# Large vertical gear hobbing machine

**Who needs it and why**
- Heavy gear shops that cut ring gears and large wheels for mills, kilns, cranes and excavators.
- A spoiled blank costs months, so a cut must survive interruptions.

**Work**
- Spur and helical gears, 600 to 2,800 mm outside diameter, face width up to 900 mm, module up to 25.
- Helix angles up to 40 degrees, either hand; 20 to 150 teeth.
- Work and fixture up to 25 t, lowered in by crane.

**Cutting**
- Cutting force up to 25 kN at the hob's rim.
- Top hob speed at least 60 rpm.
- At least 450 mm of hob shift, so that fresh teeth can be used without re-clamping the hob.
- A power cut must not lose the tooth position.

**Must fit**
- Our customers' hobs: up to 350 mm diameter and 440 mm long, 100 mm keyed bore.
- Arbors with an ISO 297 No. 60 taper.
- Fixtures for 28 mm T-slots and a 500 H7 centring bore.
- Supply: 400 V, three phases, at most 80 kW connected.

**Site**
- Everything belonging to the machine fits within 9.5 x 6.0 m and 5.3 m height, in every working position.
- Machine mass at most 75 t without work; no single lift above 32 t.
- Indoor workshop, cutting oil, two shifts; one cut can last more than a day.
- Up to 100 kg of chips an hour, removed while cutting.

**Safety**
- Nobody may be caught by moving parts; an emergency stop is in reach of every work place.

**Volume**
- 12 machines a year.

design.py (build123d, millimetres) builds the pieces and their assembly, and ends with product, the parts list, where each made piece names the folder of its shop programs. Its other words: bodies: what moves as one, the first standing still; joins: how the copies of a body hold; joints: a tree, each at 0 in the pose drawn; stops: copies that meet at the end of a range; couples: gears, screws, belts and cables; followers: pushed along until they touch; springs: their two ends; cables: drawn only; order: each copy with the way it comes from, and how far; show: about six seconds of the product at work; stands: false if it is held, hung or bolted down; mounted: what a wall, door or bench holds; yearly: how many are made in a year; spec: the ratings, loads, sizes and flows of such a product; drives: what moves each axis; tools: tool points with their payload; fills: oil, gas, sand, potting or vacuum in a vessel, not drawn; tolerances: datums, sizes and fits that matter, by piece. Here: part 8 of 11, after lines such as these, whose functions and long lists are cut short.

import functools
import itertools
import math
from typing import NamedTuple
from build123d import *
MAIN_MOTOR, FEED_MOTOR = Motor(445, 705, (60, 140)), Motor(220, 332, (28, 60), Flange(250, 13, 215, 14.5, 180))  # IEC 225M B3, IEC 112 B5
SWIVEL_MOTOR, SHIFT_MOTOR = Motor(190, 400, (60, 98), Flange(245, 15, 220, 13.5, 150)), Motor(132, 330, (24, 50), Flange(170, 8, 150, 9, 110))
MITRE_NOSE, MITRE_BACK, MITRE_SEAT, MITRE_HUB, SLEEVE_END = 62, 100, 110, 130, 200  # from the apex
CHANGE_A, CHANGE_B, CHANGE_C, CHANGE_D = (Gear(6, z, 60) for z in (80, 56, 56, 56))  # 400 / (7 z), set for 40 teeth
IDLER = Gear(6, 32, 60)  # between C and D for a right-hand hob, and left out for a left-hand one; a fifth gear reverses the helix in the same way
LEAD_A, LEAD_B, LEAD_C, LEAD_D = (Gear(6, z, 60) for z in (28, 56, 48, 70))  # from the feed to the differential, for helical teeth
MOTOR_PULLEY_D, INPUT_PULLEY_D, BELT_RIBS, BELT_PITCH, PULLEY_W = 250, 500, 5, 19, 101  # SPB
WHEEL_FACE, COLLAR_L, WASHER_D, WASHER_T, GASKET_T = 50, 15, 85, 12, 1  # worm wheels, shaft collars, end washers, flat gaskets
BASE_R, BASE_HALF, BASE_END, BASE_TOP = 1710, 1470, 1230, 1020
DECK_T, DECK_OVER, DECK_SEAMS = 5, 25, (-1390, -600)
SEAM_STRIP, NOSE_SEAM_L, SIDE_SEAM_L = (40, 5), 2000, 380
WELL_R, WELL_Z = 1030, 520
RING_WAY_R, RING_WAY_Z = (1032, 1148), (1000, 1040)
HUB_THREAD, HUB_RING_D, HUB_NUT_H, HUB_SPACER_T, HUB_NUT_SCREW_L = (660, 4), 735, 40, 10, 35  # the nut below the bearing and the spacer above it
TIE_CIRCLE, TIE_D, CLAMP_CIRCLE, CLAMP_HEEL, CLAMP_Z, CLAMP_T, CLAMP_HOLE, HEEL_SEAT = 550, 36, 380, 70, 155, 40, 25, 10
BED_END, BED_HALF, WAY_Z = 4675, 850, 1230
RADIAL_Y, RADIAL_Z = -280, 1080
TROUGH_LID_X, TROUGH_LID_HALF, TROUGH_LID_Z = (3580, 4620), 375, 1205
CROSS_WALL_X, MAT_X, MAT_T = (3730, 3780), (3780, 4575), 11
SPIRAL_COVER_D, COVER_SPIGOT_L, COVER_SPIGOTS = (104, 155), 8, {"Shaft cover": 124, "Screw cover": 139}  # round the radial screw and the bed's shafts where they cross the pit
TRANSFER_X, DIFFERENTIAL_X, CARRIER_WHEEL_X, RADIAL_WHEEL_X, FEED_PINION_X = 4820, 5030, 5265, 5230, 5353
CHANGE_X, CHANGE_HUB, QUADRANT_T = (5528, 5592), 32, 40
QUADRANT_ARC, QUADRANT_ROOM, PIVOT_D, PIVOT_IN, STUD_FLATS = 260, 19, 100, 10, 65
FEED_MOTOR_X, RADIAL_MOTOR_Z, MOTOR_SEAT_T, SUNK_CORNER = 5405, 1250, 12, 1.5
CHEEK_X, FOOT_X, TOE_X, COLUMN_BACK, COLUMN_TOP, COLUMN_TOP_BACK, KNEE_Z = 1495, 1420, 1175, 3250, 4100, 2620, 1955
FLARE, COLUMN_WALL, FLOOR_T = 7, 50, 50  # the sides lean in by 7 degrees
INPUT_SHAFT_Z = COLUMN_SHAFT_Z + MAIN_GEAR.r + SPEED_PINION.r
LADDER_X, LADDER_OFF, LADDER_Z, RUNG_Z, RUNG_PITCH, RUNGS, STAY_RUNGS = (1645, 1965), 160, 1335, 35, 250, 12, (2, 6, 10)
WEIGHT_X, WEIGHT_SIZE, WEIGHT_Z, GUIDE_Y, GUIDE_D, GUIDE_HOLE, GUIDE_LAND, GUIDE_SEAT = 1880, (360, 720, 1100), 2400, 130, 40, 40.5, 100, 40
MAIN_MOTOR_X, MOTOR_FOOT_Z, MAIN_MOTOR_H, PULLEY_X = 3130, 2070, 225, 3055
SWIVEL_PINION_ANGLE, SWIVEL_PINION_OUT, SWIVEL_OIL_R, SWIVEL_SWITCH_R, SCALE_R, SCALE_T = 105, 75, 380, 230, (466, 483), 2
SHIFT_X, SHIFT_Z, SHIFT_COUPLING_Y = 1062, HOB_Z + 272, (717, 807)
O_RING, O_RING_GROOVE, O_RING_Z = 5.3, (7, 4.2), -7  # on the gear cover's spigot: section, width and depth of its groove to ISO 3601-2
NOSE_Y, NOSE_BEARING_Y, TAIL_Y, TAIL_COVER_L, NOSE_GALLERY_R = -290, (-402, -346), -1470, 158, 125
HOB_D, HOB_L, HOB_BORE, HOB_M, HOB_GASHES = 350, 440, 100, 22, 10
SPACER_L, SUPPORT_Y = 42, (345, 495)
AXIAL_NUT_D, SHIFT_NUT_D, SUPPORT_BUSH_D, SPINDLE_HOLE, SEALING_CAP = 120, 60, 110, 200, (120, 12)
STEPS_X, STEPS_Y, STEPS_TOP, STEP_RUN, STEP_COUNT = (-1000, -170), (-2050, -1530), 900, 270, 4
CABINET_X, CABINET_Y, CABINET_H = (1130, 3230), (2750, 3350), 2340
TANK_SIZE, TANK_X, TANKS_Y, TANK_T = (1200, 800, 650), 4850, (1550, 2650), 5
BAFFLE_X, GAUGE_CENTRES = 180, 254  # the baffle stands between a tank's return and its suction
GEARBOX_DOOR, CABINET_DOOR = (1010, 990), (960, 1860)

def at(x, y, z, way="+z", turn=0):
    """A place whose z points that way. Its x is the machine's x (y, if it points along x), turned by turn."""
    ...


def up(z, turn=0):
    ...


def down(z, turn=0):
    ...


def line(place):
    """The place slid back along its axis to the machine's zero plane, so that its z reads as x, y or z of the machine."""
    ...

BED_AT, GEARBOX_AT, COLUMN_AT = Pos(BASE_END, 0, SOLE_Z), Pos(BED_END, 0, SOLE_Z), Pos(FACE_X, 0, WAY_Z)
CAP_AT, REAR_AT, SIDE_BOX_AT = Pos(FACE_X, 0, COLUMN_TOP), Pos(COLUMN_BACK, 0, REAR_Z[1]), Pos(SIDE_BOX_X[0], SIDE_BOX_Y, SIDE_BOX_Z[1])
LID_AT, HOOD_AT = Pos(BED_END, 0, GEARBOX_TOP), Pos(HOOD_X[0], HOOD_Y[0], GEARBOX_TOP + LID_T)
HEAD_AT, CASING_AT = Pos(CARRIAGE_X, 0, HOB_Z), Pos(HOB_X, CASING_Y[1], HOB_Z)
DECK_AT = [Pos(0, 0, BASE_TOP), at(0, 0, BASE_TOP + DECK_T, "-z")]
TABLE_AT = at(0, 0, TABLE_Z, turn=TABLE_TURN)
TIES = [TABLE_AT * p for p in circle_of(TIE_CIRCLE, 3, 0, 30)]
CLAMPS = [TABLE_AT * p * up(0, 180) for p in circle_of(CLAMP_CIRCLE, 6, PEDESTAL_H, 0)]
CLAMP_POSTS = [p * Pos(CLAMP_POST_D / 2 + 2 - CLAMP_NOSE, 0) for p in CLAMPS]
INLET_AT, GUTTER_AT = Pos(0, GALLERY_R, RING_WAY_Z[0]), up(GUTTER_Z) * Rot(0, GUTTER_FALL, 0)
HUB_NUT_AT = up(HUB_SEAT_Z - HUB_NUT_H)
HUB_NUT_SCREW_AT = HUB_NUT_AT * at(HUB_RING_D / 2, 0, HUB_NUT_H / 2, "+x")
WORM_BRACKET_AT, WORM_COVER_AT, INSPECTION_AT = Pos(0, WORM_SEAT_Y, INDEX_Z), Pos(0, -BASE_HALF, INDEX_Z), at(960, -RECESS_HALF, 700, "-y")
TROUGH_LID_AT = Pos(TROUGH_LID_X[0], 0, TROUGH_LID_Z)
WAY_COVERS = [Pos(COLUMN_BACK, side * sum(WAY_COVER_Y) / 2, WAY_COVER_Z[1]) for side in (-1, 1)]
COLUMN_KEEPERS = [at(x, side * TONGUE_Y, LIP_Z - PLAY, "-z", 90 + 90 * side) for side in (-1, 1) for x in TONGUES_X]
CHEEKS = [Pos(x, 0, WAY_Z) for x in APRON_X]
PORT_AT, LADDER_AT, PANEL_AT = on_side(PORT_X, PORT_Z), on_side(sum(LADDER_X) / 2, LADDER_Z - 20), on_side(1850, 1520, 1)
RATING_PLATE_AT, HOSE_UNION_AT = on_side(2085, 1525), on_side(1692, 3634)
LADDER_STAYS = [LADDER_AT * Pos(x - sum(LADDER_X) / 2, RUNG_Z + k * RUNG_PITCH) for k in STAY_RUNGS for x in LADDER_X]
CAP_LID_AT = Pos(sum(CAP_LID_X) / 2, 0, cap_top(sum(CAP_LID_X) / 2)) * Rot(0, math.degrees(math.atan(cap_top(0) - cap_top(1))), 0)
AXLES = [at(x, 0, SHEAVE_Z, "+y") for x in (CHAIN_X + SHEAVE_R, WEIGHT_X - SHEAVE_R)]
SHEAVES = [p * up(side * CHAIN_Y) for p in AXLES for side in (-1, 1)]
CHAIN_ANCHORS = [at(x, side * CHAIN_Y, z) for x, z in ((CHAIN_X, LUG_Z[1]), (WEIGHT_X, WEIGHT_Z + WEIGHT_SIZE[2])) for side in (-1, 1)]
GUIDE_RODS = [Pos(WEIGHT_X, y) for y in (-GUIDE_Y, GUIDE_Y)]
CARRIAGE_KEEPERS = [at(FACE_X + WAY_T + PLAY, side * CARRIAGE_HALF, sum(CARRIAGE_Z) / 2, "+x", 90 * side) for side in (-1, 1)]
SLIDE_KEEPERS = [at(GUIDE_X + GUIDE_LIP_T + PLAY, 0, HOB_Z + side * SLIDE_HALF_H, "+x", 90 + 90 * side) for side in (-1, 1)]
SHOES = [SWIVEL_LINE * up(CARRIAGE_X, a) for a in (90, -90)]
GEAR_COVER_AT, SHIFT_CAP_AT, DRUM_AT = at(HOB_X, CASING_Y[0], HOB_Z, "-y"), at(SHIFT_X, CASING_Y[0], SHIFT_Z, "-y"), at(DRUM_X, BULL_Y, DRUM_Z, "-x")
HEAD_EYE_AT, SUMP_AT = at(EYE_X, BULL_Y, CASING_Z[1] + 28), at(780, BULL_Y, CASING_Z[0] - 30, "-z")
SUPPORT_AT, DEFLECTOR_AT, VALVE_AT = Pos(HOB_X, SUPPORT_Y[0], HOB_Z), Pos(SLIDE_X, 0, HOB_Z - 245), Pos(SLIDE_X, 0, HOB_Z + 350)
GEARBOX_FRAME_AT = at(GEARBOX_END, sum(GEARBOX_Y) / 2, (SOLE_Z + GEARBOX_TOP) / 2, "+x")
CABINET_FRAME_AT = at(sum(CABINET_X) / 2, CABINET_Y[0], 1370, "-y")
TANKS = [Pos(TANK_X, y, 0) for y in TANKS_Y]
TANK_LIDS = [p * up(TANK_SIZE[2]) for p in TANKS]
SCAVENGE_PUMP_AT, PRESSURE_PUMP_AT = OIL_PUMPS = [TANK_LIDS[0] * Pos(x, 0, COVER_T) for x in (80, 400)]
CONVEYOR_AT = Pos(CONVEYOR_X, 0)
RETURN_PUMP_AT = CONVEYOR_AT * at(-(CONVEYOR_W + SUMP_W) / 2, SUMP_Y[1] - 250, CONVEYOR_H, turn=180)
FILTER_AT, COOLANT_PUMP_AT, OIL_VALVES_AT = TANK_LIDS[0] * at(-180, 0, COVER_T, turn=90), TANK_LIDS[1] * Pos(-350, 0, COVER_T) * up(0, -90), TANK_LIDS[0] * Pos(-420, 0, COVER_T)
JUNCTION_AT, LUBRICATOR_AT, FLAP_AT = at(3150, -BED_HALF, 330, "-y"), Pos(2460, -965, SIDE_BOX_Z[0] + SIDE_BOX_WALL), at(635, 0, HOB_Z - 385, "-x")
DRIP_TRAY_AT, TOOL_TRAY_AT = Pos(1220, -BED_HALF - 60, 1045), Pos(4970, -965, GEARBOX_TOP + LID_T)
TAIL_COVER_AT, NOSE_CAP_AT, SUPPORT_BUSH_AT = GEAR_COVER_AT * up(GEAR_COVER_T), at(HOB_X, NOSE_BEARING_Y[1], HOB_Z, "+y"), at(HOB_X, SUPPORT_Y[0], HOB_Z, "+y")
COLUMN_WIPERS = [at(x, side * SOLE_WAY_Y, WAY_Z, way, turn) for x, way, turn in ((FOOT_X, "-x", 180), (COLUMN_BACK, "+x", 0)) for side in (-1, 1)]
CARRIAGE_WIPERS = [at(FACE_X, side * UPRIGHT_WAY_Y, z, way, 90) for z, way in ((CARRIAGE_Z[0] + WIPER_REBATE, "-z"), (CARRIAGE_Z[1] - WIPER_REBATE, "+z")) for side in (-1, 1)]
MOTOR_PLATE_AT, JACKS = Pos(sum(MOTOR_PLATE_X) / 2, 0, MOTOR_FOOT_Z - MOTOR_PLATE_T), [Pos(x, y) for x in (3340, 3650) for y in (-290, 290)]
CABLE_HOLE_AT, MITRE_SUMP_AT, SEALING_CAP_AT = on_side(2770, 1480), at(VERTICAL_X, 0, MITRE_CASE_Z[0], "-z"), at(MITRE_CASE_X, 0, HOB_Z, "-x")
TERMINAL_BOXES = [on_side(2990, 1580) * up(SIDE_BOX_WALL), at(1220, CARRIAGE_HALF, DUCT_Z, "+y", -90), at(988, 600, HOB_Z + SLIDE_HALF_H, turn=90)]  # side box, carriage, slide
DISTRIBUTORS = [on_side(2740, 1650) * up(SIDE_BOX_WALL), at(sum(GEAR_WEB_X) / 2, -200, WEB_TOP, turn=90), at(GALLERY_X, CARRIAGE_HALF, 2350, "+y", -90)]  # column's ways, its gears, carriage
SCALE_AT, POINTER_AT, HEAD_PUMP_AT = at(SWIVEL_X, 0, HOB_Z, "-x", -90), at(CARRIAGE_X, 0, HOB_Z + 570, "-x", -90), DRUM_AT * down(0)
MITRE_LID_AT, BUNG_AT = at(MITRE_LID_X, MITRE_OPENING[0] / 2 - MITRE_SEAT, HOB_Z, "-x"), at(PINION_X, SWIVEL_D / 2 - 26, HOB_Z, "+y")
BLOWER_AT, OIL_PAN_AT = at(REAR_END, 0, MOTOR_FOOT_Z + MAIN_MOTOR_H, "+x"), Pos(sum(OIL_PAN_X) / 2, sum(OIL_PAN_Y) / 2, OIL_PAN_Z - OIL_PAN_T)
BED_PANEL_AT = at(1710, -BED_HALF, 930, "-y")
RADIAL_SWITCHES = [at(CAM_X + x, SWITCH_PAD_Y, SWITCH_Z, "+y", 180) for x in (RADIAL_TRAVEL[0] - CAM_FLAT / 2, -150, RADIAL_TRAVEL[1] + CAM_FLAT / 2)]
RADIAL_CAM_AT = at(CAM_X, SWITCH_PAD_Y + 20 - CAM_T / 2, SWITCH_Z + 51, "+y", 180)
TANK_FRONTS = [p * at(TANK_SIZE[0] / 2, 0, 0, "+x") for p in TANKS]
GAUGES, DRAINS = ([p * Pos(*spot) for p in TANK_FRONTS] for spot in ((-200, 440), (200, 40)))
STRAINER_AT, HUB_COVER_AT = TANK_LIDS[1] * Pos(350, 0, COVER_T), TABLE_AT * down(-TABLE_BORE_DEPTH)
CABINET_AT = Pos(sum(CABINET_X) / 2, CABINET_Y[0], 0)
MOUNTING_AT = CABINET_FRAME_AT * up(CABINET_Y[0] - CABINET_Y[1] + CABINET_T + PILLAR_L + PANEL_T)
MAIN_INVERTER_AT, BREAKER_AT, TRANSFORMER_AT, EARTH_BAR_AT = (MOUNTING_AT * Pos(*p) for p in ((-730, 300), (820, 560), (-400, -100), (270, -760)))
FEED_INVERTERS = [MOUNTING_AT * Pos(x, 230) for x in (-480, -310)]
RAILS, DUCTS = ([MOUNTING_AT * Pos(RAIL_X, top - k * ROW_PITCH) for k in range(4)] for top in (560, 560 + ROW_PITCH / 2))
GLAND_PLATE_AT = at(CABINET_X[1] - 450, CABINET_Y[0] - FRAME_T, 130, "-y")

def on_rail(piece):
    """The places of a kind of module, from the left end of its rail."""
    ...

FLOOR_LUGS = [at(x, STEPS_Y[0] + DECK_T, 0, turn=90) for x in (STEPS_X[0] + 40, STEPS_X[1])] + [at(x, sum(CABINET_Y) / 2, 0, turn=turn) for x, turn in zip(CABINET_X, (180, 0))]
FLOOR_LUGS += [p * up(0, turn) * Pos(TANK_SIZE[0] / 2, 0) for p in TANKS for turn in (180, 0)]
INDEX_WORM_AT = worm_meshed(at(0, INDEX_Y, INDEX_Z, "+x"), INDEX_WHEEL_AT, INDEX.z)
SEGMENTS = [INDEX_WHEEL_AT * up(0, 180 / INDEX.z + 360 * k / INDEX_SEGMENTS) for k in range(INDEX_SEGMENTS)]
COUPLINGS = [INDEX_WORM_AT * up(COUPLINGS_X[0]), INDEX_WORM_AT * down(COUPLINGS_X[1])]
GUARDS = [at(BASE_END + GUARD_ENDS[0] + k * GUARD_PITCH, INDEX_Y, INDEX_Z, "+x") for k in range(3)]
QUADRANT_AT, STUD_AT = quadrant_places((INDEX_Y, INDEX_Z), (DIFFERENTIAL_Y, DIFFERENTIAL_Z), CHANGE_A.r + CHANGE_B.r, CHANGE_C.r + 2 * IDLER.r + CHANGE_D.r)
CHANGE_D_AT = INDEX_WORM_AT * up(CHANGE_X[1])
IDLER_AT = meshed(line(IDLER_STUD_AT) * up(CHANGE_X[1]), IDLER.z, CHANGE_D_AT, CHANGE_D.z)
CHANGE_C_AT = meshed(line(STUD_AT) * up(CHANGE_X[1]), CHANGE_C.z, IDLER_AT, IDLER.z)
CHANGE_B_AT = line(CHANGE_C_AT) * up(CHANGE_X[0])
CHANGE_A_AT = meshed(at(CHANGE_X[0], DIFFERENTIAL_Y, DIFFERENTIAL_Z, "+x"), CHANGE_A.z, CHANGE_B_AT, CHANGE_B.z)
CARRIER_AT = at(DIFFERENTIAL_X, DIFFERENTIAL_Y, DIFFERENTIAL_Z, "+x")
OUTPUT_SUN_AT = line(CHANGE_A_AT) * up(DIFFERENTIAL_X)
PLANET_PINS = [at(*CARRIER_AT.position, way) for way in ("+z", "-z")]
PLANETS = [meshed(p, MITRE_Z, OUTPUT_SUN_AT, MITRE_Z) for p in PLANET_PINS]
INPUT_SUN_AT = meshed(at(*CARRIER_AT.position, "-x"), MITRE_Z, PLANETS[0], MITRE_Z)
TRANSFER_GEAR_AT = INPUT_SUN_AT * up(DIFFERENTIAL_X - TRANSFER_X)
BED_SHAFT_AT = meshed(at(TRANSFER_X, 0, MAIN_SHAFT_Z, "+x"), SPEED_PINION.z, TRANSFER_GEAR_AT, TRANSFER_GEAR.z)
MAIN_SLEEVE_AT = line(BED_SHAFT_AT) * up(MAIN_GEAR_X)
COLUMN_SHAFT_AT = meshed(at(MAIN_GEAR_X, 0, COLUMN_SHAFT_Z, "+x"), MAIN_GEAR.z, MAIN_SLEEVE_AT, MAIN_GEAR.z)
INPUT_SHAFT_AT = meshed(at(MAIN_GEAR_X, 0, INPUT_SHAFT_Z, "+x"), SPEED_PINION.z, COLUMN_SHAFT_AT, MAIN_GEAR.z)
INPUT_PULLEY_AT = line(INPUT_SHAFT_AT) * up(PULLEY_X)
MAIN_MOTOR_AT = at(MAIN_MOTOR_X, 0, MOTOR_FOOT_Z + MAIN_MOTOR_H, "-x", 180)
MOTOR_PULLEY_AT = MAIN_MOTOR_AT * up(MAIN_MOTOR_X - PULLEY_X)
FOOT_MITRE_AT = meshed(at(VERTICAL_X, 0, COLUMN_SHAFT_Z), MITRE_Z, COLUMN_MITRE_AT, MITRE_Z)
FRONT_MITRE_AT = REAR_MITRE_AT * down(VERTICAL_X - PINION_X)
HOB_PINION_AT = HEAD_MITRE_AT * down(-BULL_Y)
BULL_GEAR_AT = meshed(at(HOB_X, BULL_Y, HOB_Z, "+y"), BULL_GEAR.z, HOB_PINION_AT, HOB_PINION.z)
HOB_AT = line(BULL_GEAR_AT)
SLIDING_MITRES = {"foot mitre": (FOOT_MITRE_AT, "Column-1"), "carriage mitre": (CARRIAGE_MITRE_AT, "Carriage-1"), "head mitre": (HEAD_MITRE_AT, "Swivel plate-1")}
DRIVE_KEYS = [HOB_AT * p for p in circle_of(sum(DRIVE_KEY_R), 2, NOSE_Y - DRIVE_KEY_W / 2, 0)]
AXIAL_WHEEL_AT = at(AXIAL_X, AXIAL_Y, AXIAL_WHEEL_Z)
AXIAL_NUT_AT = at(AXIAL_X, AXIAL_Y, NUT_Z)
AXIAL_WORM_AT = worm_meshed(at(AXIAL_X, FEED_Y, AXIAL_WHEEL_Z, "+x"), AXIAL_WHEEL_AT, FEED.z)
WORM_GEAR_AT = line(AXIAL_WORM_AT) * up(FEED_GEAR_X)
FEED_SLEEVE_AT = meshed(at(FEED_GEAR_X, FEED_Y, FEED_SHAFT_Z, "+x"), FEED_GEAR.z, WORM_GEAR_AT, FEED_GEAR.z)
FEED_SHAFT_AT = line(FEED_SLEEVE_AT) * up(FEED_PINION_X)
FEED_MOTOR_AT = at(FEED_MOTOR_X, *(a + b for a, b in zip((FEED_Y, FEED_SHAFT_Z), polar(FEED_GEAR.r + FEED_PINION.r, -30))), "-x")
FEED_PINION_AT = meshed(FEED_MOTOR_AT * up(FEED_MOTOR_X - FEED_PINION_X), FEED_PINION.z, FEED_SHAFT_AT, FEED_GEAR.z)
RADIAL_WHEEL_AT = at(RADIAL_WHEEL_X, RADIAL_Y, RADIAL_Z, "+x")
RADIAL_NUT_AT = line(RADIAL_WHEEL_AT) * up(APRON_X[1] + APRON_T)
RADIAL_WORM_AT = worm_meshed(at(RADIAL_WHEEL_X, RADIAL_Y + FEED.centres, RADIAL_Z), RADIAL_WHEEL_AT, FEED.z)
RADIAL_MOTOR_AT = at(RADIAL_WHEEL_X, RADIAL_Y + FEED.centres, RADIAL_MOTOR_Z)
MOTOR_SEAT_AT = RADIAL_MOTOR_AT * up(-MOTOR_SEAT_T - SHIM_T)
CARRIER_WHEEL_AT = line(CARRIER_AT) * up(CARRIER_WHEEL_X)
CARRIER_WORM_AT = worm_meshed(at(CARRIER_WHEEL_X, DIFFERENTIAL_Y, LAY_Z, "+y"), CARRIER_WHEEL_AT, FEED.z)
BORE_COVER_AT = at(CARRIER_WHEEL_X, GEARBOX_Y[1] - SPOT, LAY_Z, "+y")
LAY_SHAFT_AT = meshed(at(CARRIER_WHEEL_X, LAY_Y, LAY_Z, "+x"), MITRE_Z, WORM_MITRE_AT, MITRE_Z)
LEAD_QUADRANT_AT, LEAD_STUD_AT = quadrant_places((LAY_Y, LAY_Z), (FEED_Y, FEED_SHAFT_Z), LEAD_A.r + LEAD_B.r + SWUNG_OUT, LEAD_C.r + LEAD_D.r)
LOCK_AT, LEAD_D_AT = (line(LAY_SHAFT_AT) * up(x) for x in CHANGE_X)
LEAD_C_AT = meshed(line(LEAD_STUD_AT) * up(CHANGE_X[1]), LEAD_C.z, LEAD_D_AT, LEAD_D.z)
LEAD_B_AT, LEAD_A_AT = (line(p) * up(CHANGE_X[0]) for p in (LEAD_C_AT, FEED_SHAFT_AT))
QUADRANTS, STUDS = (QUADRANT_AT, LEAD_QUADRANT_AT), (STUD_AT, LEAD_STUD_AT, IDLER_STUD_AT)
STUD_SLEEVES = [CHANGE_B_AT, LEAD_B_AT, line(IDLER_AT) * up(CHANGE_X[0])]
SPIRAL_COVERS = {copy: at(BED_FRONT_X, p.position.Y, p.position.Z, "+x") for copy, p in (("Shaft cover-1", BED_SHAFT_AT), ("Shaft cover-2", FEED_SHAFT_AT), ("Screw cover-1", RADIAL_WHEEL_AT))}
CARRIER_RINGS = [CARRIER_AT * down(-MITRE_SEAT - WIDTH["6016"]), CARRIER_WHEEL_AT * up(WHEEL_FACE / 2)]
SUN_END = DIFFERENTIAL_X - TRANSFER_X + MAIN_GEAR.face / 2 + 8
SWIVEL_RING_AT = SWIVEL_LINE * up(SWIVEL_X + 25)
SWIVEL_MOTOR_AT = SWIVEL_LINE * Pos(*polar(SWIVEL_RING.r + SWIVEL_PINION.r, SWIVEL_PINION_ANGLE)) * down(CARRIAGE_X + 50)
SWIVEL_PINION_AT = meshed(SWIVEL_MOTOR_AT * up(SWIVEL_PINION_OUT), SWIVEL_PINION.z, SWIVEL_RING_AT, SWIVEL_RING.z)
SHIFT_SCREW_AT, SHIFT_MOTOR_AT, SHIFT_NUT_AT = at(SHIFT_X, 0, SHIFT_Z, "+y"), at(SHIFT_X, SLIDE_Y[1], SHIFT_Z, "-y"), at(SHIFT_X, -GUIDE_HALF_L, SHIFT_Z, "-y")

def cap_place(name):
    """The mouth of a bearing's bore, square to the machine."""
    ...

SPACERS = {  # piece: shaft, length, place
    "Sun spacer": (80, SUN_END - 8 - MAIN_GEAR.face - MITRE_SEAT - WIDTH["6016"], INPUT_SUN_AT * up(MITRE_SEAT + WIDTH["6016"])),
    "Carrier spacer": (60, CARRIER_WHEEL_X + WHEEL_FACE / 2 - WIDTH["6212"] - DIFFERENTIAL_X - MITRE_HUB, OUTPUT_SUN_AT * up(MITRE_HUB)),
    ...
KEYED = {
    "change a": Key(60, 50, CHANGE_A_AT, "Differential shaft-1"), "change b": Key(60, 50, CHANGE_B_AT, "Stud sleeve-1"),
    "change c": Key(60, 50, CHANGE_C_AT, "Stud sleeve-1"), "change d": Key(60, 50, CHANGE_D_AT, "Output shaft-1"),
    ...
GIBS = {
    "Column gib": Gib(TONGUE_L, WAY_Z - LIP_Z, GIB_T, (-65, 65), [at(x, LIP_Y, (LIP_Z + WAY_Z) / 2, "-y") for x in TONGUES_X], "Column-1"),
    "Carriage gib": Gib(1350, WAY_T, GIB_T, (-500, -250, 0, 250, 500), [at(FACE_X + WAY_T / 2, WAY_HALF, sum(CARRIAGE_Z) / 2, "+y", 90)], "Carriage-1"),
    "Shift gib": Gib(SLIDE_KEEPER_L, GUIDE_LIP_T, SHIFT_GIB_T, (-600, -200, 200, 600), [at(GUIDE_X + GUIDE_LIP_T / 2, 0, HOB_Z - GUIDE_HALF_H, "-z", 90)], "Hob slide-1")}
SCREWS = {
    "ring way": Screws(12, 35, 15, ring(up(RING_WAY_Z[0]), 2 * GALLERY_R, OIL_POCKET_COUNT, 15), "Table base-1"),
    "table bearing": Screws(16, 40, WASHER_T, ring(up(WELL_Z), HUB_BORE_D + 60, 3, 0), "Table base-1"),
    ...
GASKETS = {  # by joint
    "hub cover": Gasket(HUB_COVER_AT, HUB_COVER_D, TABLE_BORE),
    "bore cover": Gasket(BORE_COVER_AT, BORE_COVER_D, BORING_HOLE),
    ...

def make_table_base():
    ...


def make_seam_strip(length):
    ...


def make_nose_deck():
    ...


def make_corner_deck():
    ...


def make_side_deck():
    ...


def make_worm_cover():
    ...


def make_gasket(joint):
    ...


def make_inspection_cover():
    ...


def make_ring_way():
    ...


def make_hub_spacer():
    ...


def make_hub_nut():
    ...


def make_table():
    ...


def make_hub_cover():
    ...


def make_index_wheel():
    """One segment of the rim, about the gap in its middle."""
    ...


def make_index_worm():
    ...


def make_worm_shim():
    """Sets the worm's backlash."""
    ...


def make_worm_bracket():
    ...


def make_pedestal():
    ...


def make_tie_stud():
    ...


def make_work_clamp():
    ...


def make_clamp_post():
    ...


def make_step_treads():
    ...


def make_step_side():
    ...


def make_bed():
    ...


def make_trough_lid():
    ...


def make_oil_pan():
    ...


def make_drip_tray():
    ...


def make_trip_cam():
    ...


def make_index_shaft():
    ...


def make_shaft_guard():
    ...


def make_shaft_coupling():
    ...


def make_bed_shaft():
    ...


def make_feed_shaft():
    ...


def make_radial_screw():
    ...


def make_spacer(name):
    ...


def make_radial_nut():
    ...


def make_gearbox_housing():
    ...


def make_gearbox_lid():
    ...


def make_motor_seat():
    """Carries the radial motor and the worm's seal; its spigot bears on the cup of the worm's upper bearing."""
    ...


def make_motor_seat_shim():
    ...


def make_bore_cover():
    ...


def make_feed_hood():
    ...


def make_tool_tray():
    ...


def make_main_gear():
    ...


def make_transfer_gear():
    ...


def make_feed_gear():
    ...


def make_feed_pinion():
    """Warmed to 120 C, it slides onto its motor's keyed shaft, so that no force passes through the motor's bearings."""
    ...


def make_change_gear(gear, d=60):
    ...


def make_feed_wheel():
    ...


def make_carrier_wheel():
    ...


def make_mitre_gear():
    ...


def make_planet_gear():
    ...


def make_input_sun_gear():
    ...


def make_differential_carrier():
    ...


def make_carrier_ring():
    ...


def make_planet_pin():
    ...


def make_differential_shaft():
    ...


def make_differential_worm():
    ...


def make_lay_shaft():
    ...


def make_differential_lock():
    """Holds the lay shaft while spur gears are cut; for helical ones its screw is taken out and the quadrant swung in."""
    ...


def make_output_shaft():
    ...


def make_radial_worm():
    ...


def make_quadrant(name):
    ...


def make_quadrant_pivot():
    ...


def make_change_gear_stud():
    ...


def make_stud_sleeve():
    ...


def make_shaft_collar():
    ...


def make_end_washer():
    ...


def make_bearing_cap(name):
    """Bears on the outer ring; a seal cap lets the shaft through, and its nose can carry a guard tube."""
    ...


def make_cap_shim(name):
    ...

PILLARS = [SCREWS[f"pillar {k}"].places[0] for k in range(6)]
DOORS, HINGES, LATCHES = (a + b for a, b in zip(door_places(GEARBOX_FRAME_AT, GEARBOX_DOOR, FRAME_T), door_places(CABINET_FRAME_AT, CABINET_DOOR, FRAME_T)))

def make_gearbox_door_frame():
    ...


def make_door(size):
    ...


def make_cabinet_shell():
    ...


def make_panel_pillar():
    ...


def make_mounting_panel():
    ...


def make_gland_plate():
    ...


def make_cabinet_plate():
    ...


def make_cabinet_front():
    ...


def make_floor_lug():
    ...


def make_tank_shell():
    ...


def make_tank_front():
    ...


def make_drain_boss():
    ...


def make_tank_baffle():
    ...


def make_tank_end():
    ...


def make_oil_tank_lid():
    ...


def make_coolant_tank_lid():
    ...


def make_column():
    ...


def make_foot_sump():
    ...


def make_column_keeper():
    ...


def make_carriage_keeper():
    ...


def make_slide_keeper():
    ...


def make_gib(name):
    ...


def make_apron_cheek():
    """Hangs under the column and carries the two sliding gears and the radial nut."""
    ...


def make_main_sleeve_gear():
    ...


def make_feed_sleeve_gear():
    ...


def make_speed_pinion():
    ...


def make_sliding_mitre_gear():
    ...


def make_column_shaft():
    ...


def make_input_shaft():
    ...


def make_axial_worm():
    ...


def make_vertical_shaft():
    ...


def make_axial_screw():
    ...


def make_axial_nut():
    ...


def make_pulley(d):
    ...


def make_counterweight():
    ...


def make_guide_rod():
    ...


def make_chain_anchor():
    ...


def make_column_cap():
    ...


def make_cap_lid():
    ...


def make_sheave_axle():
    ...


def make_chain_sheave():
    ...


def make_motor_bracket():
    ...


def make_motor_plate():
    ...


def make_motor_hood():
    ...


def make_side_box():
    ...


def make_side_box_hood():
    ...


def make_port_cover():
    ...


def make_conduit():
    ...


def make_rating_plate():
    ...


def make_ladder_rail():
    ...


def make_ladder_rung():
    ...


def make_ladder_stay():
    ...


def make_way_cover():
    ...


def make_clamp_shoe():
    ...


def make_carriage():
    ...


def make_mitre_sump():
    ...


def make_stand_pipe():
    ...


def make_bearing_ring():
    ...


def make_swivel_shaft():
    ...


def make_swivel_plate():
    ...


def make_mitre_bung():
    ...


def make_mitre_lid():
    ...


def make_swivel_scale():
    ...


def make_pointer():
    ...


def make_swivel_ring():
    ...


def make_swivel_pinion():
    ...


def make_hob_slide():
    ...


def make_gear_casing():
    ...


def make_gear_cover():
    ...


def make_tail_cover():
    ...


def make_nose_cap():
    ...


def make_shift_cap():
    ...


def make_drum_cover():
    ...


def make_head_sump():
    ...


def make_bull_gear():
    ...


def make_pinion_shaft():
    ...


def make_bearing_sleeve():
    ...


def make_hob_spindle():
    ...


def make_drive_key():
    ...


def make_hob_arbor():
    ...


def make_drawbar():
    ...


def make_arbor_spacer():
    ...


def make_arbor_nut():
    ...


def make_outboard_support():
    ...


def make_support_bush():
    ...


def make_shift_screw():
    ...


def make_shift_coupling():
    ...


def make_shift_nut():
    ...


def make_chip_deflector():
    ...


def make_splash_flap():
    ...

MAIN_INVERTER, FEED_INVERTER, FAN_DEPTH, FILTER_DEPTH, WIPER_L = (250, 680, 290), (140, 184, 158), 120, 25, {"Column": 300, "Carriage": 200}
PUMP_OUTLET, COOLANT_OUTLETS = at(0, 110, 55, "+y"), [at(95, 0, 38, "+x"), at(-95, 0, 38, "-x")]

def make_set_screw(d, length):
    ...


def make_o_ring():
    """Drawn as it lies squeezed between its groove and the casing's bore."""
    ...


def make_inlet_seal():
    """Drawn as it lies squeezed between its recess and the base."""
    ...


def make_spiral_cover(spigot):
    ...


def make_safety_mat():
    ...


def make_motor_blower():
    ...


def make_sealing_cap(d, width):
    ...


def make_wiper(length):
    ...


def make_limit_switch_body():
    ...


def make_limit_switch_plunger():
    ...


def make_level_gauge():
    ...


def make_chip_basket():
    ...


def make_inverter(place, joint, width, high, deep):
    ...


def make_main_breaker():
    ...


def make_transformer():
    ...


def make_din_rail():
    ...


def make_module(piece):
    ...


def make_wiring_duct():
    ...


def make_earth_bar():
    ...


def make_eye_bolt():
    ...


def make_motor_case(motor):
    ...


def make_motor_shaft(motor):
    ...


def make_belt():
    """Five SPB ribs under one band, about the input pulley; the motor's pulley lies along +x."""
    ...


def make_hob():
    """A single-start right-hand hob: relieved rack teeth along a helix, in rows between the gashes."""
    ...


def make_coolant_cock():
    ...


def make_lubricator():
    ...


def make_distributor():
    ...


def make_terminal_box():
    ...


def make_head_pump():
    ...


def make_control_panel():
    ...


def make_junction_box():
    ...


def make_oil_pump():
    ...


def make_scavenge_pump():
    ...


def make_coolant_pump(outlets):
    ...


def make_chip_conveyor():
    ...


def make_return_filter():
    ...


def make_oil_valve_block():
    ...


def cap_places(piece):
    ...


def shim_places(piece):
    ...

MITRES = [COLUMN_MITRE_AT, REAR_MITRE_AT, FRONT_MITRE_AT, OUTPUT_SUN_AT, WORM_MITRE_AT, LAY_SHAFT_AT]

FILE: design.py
WRAPPED_BUSHES = [p * up(MITRE_NOSE + 4) for p in (*PLANETS, INPUT_SUN_AT)] + [INPUT_SUN_AT * up(SUN_END - 34), line(AXIAL_WHEEL_AT) * up(COLUMN_TOP + 36)]
COLLARS = [CHANGE_A_AT * up(-CHANGE_HUB), CHANGE_D_AT * up(-CHANGE_HUB), INPUT_PULLEY_AT * up(-PULLEY_W / 2), FRONT_MITRE_AT * up(MITRE_HUB + COLLAR_L)]
END_WASHERS = {name: SCREWS[name].places for name in ("change a", "change d", "stud 0", "lead a", "lead d", "stud 1", "table bearing", "speed pinion", "input pulley", "axial wheel", "rear mitre", "front mitre", "stud 2")}
GIB_SCREWS = [p for gib in GIBS.values() for p in gib.screws]

if __name__ == "__main__":
    one = functools.cache(lambda make, *sizes: make(*sizes))
    assembly = Compound(children=[
        make_table_base(),  # Table base-1
        up(WELL_Z) * make_hub_spacer(),  # Hub spacer-1
        HUB_NUT_AT * make_hub_nut(),  # Hub nut-1
        line(HUB_NUT_SCREW_AT) * up(HUB_THREAD[0] / 2 + HUB_NUT_SCREW_L) * make_set_screw(12, HUB_NUT_SCREW_L),  # Hub nut screw-1
        up(RING_WAY_Z[0]) * make_ring_way(),  # Ring way-1
        INLET_AT * make_inlet_seal(),  # Inlet seal-1
        DECK_AT[0] * make_nose_deck(),  # Nose deck-1
        *[p * one(make_corner_deck) for p in DECK_AT],  # Corner deck
        *[p * one(make_side_deck) for p in DECK_AT],  # Side deck
        Pos(DECK_SEAMS[0], 0, BASE_TOP + DECK_T) * make_seam_strip(NOSE_SEAM_L),  # Nose seam strip-1
        *[Pos(DECK_SEAMS[1], side * (BASE_HALF + DECK_OVER - SIDE_SEAM_L / 2), BASE_TOP + DECK_T) * one(make_seam_strip, SIDE_SEAM_L) for side in (-1, 1)],  # Side seam strip
        WORM_COVER_AT * make_worm_cover(),  # Worm cover-1
        INSPECTION_AT * make_inspection_cover(),  # Inspection cover-1
        TABLE_AT * make_table(),  # Table-1
        HUB_COVER_AT * up(GASKET_T) * make_hub_cover(),  # Hub cover-1
        GASKETS["hub cover"].place * make_gasket("hub cover"),  # Hub cover gasket-1
        *[p * one(make_index_wheel) for p in SEGMENTS],  # Index wheel
        INDEX_WORM_AT * make_index_worm(),  # Index worm-1
        WORM_BRACKET_AT * make_worm_shim(),  # Worm shim-1
        WORM_BRACKET_AT * make_worm_bracket(),  # Worm bracket-1
        TABLE_AT * make_pedestal(),  # Pedestal-1
        *[p * one(make_tie_stud) for p in TIES],  # Tie stud
        *[p * one(make_clamp_post) for p in CLAMP_POSTS],  # Clamp post
        *[p * up(CLAMP_Z) * one(make_work_clamp) for p in CLAMPS],  # Work clamp
        Pos(STEPS_X[0], STEPS_Y[0]) * make_step_treads(),  # Step treads-1
        *[Pos(STEPS_X[0], y) * one(make_step_side) for y in (STEPS_Y[0], STEPS_Y[1] - DECK_T)],  # Step side
        BED_AT * make_bed(),  # Bed-1
        TROUGH_LID_AT * make_trough_lid(),  # Trough lid-1
        DRIP_TRAY_AT * make_drip_tray(),  # Drip tray-1
        RADIAL_CAM_AT * make_trip_cam(),  # Trip cam-1
        INDEX_WORM_AT * make_index_shaft(),  # Index shaft-1
        *[p * one(make_shaft_guard) for p in GUARDS],  # Shaft guard
        *[p * one(make_shaft_coupling) for p in COUPLINGS],  # Shaft coupling
        BED_SHAFT_AT * make_bed_shaft(),  # Bed shaft-1
        FEED_SHAFT_AT * make_feed_shaft(),  # Feed shaft-1
        RADIAL_WHEEL_AT * make_radial_screw(),  # Radial screw-1
        RADIAL_NUT_AT * make_radial_nut(),  # Radial nut-1
        GEARBOX_AT * make_gearbox_housing(),  # Gearbox housing-1
        LID_AT * make_gearbox_lid(),  # Gearbox lid-1
        MOTOR_SEAT_AT * make_motor_seat(),  # Motor seat-1
        MOTOR_SEAT_AT * make_motor_seat_shim(),  # Motor seat shim-1
        BORE_COVER_AT * up(GASKET_T) * make_bore_cover(),  # Bore cover-1
        GASKETS["bore cover"].place * make_gasket("bore cover"),  # Bore cover gasket-1
        HOOD_AT * make_feed_hood(),  # Feed hood-1
        TOOL_TRAY_AT * make_tool_tray(),  # Tool tray-1
        COLUMN_SHAFT_AT * make_main_gear(),  # Main gear-1
        TRANSFER_GEAR_AT * make_transfer_gear(),  # Transfer gear-1
        *[p * one(make_feed_gear) for p in (FEED_SHAFT_AT, WORM_GEAR_AT)],  # Feed gear
        FEED_PINION_AT * make_feed_pinion(),  # Feed pinion-1
        CHANGE_A_AT * make_change_gear(CHANGE_A),  # Change gear 80-1
        *[p * one(make_change_gear, CHANGE_B) for p in (CHANGE_B_AT, LEAD_B_AT, CHANGE_C_AT, CHANGE_D_AT)],  # Change gear 56
        IDLER_AT * make_change_gear(IDLER),  # Change gear 32-1
        LEAD_D_AT * make_change_gear(LEAD_D),  # Change gear 70-1
        LEAD_C_AT * make_change_gear(LEAD_C),  # Change gear 48-1
        LEAD_A_AT * make_change_gear(LEAD_A, KEYED["lead a"].d),  # Change gear 28-1
        *[p * one(make_feed_wheel) for p in (RADIAL_WHEEL_AT, AXIAL_WHEEL_AT)],  # Feed wheel
        CARRIER_WHEEL_AT * make_carrier_wheel(),  # Carrier wheel-1
        *[p * one(make_mitre_gear) for p in MITRES],  # Mitre gear
        *[p * one(make_planet_gear) for p in PLANETS],  # Planet gear
        *[p * one(make_planet_pin) for p in PLANET_PINS],  # Planet pin
        INPUT_SUN_AT * make_input_sun_gear(),  # Input sun gear-1
        CARRIER_AT * make_differential_carrier(),  # Differential carrier-1
        *[p * one(make_carrier_ring) for p in CARRIER_RINGS],  # Carrier ring
        OUTPUT_SUN_AT * make_differential_shaft(),  # Differential shaft-1
        CARRIER_WORM_AT * make_differential_worm(),  # Differential worm-1
        LAY_SHAFT_AT * make_lay_shaft(),  # Lay shaft-1
        LOCK_AT * make_differential_lock(),  # Differential lock-1
        CHANGE_D_AT * make_output_shaft(),  # Output shaft-1
        RADIAL_WORM_AT * make_radial_worm(),  # Radial worm-1
        QUADRANT_AT * make_quadrant("Index quadrant"),  # Index quadrant-1
        LEAD_QUADRANT_AT * make_quadrant("Lead quadrant"),  # Lead quadrant-1
        *[p * up(-PIVOT_IN) * one(make_quadrant_pivot) for p in QUADRANTS],  # Quadrant pivot
        *[p * one(make_change_gear_stud) for p in STUDS],  # Change gear stud
        *[p * one(make_stud_sleeve) for p in STUD_SLEEVES],  # Stud sleeve
        *[p * one(make_shaft_collar) for p in COLLARS],  # Shaft collar
        *[p * one(make_end_washer) for places in END_WASHERS.values() for p in places],  # End washer
        *[p * one(make_bearing_cap, "Worm end cap") for p in cap_places("Worm end cap")],  # Worm end cap
        *[p * one(make_bearing_cap, "Worm seal cap") for p in cap_places("Worm seal cap")],  # Worm seal cap
        *[p * one(make_bearing_cap, "Thrust cap") for p in cap_places("Thrust cap")],  # Thrust cap
        *[p * one(make_bearing_cap, "Large seal cap") for p in cap_places("Large seal cap")],  # Large seal cap
        *[p * one(make_bearing_cap, "Large end cap") for p in cap_places("Large end cap")],  # Large end cap
        *[p * one(make_bearing_cap, "Small seal cap") for p in cap_places("Small seal cap")],  # Small seal cap
        *[p * one(make_bearing_cap, "Small end cap") for p in cap_places("Small end cap")],  # Small end cap
        *[p * one(make_cap_shim, "Worm cap shim") for p in shim_places("Worm cap shim")],  # Worm cap shim
        *[p * one(make_cap_shim, "Large cap shim") for p in shim_places("Large cap shim")],  # Large cap shim
        *[p * one(make_cap_shim, "Small cap shim") for p in shim_places("Small cap shim")],  # Small cap shim

        SPACERS["Sun spacer"][2] * make_spacer("Sun spacer"),  # Sun spacer-1
        SPACERS["Carrier spacer"][2] * make_spacer("Carrier spacer"),  # Carrier spacer-1
        SPACERS["Feed spacer"][2] * make_spacer("Feed spacer"),  # Feed spacer-1
        SPACERS["Thrust sleeve"][2] * make_spacer("Thrust sleeve"),  # Thrust sleeve-1
        SPACERS["Column spacer"][2] * make_spacer("Column spacer"),  # Column spacer-1
        SPACERS["Pinion spacer"][2] * make_spacer("Pinion spacer"),  # Pinion spacer-1
        SPACERS["Worm spacer"][2] * make_spacer("Worm spacer"),  # Worm spacer-1
        SPACERS["Screw spacer"][2] * make_spacer("Screw spacer"),  # Screw spacer-1
        SPACERS["Swivel spacer"][2] * make_spacer("Swivel spacer"),  # Swivel spacer-1
        SPACERS["Idler spacer"][2] * make_spacer("Idler spacer"),  # Idler spacer-1
        GEARBOX_FRAME_AT * make_gearbox_door_frame(),  # Gearbox door frame-1
        *[p * one(make_door, GEARBOX_DOOR) for p in DOORS[:2]],  # Gearbox door
        *[p * one(make_door, CABINET_DOOR) for p in DOORS[2:]],  # Cabinet door
        CABINET_AT * make_cabinet_shell(),  # Cabinet shell-1
        *[CABINET_AT * up(z) * one(make_cabinet_plate) for z in (0, CABINET_H - TANK_T)],  # Cabinet plate
        CABINET_FRAME_AT * make_cabinet_front(),  # Cabinet front-1
        *[p * one(make_panel_pillar) for p in PILLARS],  # Panel pillar
        MOUNTING_AT * make_mounting_panel(),  # Mounting panel-1
        GLAND_PLATE_AT * make_gland_plate(),  # Gland plate-1
        *[p * one(make_floor_lug) for p in FLOOR_LUGS],  # Floor lug
        *[p * one(make_tank_shell) for p in TANKS],  # Tank shell
        *[p * one(make_tank_front) for p in TANK_FRONTS],  # Tank front
        *[p * Pos((TANK_T - TANK_SIZE[0]) / 2, 0) * one(make_tank_end) for p in TANKS],  # Tank end
        *[p * Pos(BAFFLE_X, 0) * one(make_tank_baffle) for p in TANKS],  # Tank baffle
        *[p * one(make_drain_boss) for p in DRAINS],  # Drain boss
        TANK_LIDS[0] * make_oil_tank_lid(),  # Oil tank lid-1
        TANK_LIDS[1] * make_coolant_tank_lid(),  # Coolant tank lid-1
        COLUMN_AT * make_column(),  # Column-1
        COLUMN_AT * up(-GASKET_T) * make_foot_sump(),  # Foot sump-1
        GASKETS["foot sump"].place * make_gasket("foot sump"),  # Foot sump gasket-1
        *[p * one(make_column_keeper) for p in COLUMN_KEEPERS],  # Column keeper
        *[p * one(make_gib, "Column gib") for p in GIBS["Column gib"].places],  # Column gib
        *[p * one(make_gib, "Carriage gib") for p in GIBS["Carriage gib"].places],  # Carriage gib
        *[p * one(make_gib, "Shift gib") for p in GIBS["Shift gib"].places],  # Shift gib
        *[p * one(make_apron_cheek) for p in CHEEKS],  # Apron cheek
        OIL_PAN_AT * make_oil_pan(),  # Oil pan-1
        MAIN_SLEEVE_AT * make_main_sleeve_gear(),  # Main sleeve gear-1
        FEED_SLEEVE_AT * make_feed_sleeve_gear(),  # Feed sleeve gear-1
        *[p * one(make_speed_pinion) for p in (INPUT_SHAFT_AT, BED_SHAFT_AT)],  # Speed pinion
        *[p * one(make_sliding_mitre_gear) for p, _ in SLIDING_MITRES.values()],  # Sliding mitre gear
        COLUMN_SHAFT_AT * make_column_shaft(),  # Column shaft-1
        INPUT_SHAFT_AT * make_input_shaft(),  # Input shaft-1
        AXIAL_WORM_AT * make_axial_worm(),  # Axial worm-1
        FOOT_MITRE_AT * make_vertical_shaft(),  # Vertical shaft-1
        AXIAL_WHEEL_AT * make_axial_screw(),  # Axial screw-1
        AXIAL_NUT_AT * make_axial_nut(),  # Axial nut-1
        INPUT_PULLEY_AT * make_pulley(INPUT_PULLEY_D),  # Input pulley-1
        MOTOR_PULLEY_AT * make_pulley(MOTOR_PULLEY_D),  # Motor pulley-1
        Pos(WEIGHT_X, 0, WEIGHT_Z) * make_counterweight(),  # Counterweight-1
        *[p * up(WAY_Z + FLOOR_T - GUIDE_SEAT) * one(make_guide_rod) for p in GUIDE_RODS],  # Guide rod
        *[p * one(make_chain_anchor) for p in CHAIN_ANCHORS],  # Chain anchor
        CAP_AT * make_column_cap(),  # Column cap-1
        CAP_LID_AT * make_cap_lid(),  # Cap lid-1
        *[p * one(make_sheave_axle) for p in AXLES],  # Sheave axle
        *[p * one(make_chain_sheave) for p in SHEAVES],  # Chain sheave
        REAR_AT * make_motor_bracket(),  # Motor bracket-1
        MOTOR_PLATE_AT * make_motor_plate(),  # Motor plate-1
        REAR_AT * make_motor_hood(),  # Motor hood-1
        SIDE_BOX_AT * make_side_box(),  # Side box-1
        SIDE_BOX_AT * make_side_box_hood(),  # Side box hood-1
        PORT_AT * make_port_cover(),  # Port cover-1
        PORT_AT * make_conduit(),  # Conduit-1
        RATING_PLATE_AT * make_rating_plate(),  # Rating plate-1
        *[LADDER_AT * Pos(x - sum(LADDER_X) / 2, 0, LADDER_OFF) * one(make_ladder_rail) for x in LADDER_X],  # Ladder rail
        *[LADDER_AT * at(0, RUNG_Z + k * RUNG_PITCH, LADDER_OFF, "+x") * one(make_ladder_rung) for k in range(RUNGS)],  # Ladder rung
        *[p * one(make_ladder_stay) for p in LADDER_STAYS],  # Ladder stay
        *[p * one(make_way_cover) for p in WAY_COVERS],  # Way cover
        HEAD_AT * make_carriage(),  # Carriage-1
        *[p * one(make_carriage_keeper) for p in CARRIAGE_KEEPERS],  # Carriage keeper
        *[p * one(make_clamp_shoe) for p in SHOES],  # Clamp shoe
        MITRE_SUMP_AT * up(GASKET_T) * make_mitre_sump(),  # Mitre sump-1
        GASKETS["mitre sump"].place * make_gasket("mitre sump"),  # Mitre sump gasket-1
        MITRE_SUMP_AT * up(GASKET_T + SCREWS["mitre sump"].grip) * make_stand_pipe(),  # Stand pipe-1
        *[cap_place(name + " 1") * one(make_bearing_ring) for name in SLIDING_MITRES],  # Bearing ring
        FRONT_MITRE_AT * make_swivel_shaft(),  # Swivel shaft-1
        HEAD_AT * make_swivel_plate(),  # Swivel plate-1
        MITRE_LID_AT * up(GASKET_T) * make_mitre_lid(),  # Mitre lid-1
        GASKETS["mitre lid"].place * make_gasket("mitre lid"),  # Mitre lid gasket-1
        SCALE_AT * make_swivel_scale(),  # Swivel scale-1
        POINTER_AT * make_pointer(),  # Pointer-1
        SWIVEL_RING_AT * make_swivel_ring(),  # Swivel ring-1
        SWIVEL_PINION_AT * make_swivel_pinion(),  # Swivel pinion-1
        HEAD_AT * make_hob_slide(),  # Hob slide-1
        *[p * one(make_slide_keeper) for p in SLIDE_KEEPERS],  # Slide keeper
        CASING_AT * make_gear_casing(),  # Gear casing-1
        GEAR_COVER_AT * make_gear_cover(),  # Gear cover-1
        GEAR_COVER_AT * up(O_RING_Z) * make_o_ring(),  # Cover seal-1
        TAIL_COVER_AT * make_tail_cover(),  # Tail cover-1
        cap_place("pinion outer") * make_bearing_sleeve(),  # Bearing sleeve-1
        NOSE_CAP_AT * make_nose_cap(),  # Nose cap-1
        SHIFT_CAP_AT * make_shift_cap(),  # Shift cap-1
        DRUM_AT * make_drum_cover(),  # Drum cover-1
        SUMP_AT * up(GASKET_T) * make_head_sump(),  # Head sump-1
        GASKETS["head sump"].place * make_gasket("head sump"),  # Head sump gasket-1
        BULL_GEAR_AT * make_bull_gear(),  # Bull gear-1
        HOB_PINION_AT * make_pinion_shaft(),  # Pinion shaft-1
        HOB_AT * make_hob_spindle(),  # Hob spindle-1
        *[p * one(make_drive_key) for p in DRIVE_KEYS],  # Drive key
        HOB_AT * make_hob_arbor(),  # Hob arbor-1
        HOB_AT * up(TAIL_Y) * make_drawbar(),  # Drawbar-1
        *[HOB_AT * up(y) * one(make_arbor_spacer) for y in (-HOB_L / 2 - SPACER_L, HOB_L / 2)],  # Arbor spacer
        HOB_AT * up(HOB_L / 2 + SPACER_L) * make_arbor_nut(),  # Arbor nut-1
        SUPPORT_AT * make_outboard_support(),  # Outboard support-1
        SUPPORT_BUSH_AT * make_support_bush(),  # Support bush-1
        SHIFT_SCREW_AT * make_shift_screw(),  # Shift screw-1
        SHIFT_SCREW_AT * up(SHIFT_COUPLING_Y[0]) * make_shift_coupling(),  # Shift coupling-1
        SHIFT_NUT_AT * make_shift_nut(),  # Shift nut-1
        DEFLECTOR_AT * make_chip_deflector(),  # Chip deflector-1
        FLAP_AT * make_splash_flap(),  # Splash flap-1
        MAIN_MOTOR_AT * make_motor_case(MAIN_MOTOR),  # Main motor case-1
        MAIN_MOTOR_AT * make_motor_shaft(MAIN_MOTOR),  # Main motor shaft-1
        *[p * one(make_motor_case, FEED_MOTOR) for p in (FEED_MOTOR_AT, RADIAL_MOTOR_AT * down(0, 180))],  # Feed motor case
        *[p * one(make_motor_shaft, FEED_MOTOR) for p in (FEED_PINION_AT * up(FEED_PINION_X - FEED_MOTOR_X), RADIAL_WORM_AT * down(RADIAL_MOTOR_Z - RADIAL_Z))],  # Feed motor shaft
        SWIVEL_MOTOR_AT * make_motor_case(SWIVEL_MOTOR),  # Swivel motor case-1
        SWIVEL_PINION_AT * up(-SWIVEL_PINION_OUT) * make_motor_shaft(SWIVEL_MOTOR),  # Swivel motor shaft-1
        SHIFT_MOTOR_AT * make_motor_case(SHIFT_MOTOR),  # Shift motor case-1
        SHIFT_MOTOR_AT * make_motor_shaft(SHIFT_MOTOR),  # Shift motor shaft-1
        at(PULLEY_X, 0, INPUT_SHAFT_Z, "+x", 90) * make_belt(),  # Belt-1
        HOB_AT * make_hob(),  # Hob-1
        HEAD_EYE_AT * make_eye_bolt(),  # Eye bolt-1
        VALVE_AT * make_coolant_cock(),  # Coolant cock-1
        LUBRICATOR_AT * make_lubricator(),  # Lubricator-1
        HEAD_PUMP_AT * make_head_pump(),  # Head pump-1
        SEALING_CAP_AT * make_sealing_cap(*SEALING_CAP),  # Sealing cap-1
        BUNG_AT * make_mitre_bung(),  # Mitre bung-1
        *[SPIRAL_COVERS[f"Shaft cover-{n}"] * one(make_spiral_cover, COVER_SPIGOTS["Shaft cover"]) for n in (1, 2)],  # Shaft cover
        SPIRAL_COVERS["Screw cover-1"] * make_spiral_cover(COVER_SPIGOTS["Screw cover"]),  # Screw cover-1
        Pos(MAT_X[0], 0, TROUGH_LID_Z + SCREWS["trough lid"].grip) * make_safety_mat(),  # Safety mat-1
        BLOWER_AT * make_motor_blower(),  # Motor blower-1
        *[p * one(make_control_panel) for p in (PANEL_AT, BED_PANEL_AT)],  # Control panel
        JUNCTION_AT * make_junction_box(),  # Junction box-1
        *[p * one(make_distributor) for p in DISTRIBUTORS],  # Oil distributor
        *[p * one(make_terminal_box) for p in TERMINAL_BOXES],  # Terminal box
        *[p * one(make_wiper, WIPER_L["Column"]) for p in COLUMN_WIPERS],  # Column wiper
        *[p * one(make_wiper, WIPER_L["Carriage"]) for p in CARRIAGE_WIPERS],  # Carriage wiper
        PRESSURE_PUMP_AT * make_oil_pump(),  # Oil pump-1
        SCAVENGE_PUMP_AT * make_scavenge_pump(),  # Scavenge pump-1
        CONVEYOR_AT * make_chip_conveyor(),  # Chip conveyor-1
        RETURN_PUMP_AT * make_coolant_pump(COOLANT_OUTLETS[0]),  # Return pump-1
        COOLANT_PUMP_AT * make_coolant_pump(COOLANT_OUTLETS),  # Coolant pump-1
        FILTER_AT * make_return_filter(),  # Return filter-1
        OIL_VALVES_AT * make_oil_valve_block(),  # Oil valve block-1
        STRAINER_AT * make_chip_basket(),  # Chip basket-1
        *[p * one(make_level_gauge) for p in GAUGES],  # Level gauge
        *[p * one(make_limit_switch_body) for p in RADIAL_SWITCHES],  # Limit switch body
        *[p * one(make_limit_switch_plunger) for p in RADIAL_SWITCHES],  # Limit switch plunger
        MAIN_INVERTER_AT * make_inverter(MAIN_INVERTER_AT, "main inverter", *MAIN_INVERTER),  # Main inverter-1
        *[p * one(make_inverter, FEED_INVERTERS[0], "feed inverters", *FEED_INVERTER) for p in FEED_INVERTERS],  # Feed inverter
        BREAKER_AT * make_main_breaker(),  # Main breaker-1
        TRANSFORMER_AT * make_transformer(),  # Control transformer-1
        EARTH_BAR_AT * make_earth_bar(),  # Earth bar-1
        *[p * one(make_din_rail) for p in RAILS],  # Top-hat rail
        *[p * one(make_wiring_duct) for p in DUCTS],  # Wiring duct
        *[p * one(make_module, "Circuit breaker") for p in on_rail("Circuit breaker")],  # Circuit breaker
        *[p * one(make_module, "Oil pump breaker") for p in on_rail("Oil pump breaker")],  # Oil pump breaker
        *[p * one(make_module, "Scavenge pump breaker") for p in on_rail("Scavenge pump breaker")],  # Scavenge pump breaker
        *[p * one(make_module, "Coolant pump breaker") for p in on_rail("Coolant pump breaker")],  # Coolant pump breaker
        *[p * one(make_module, "Return pump breaker") for p in on_rail("Return pump breaker")],  # Return pump breaker
        *[p * one(make_module, "Swivel breaker") for p in on_rail("Swivel breaker")],  # Swivel breaker
        *[p * one(make_module, "Shift breaker") for p in on_rail("Shift breaker")],  # Shift breaker
        *[p * one(make_module, "Transformer breaker") for p in on_rail("Transformer breaker")],  # Transformer breaker
        *[p * one(make_module, "Fuse holder") for p in on_rail("Fuse holder")],  # Fuse holder
        *[p * one(make_module, "Main contactor") for p in on_rail("Main contactor")],  # Main contactor
        *[p * one(make_module, "Contactor") for p in on_rail("Contactor")],  # Contactor
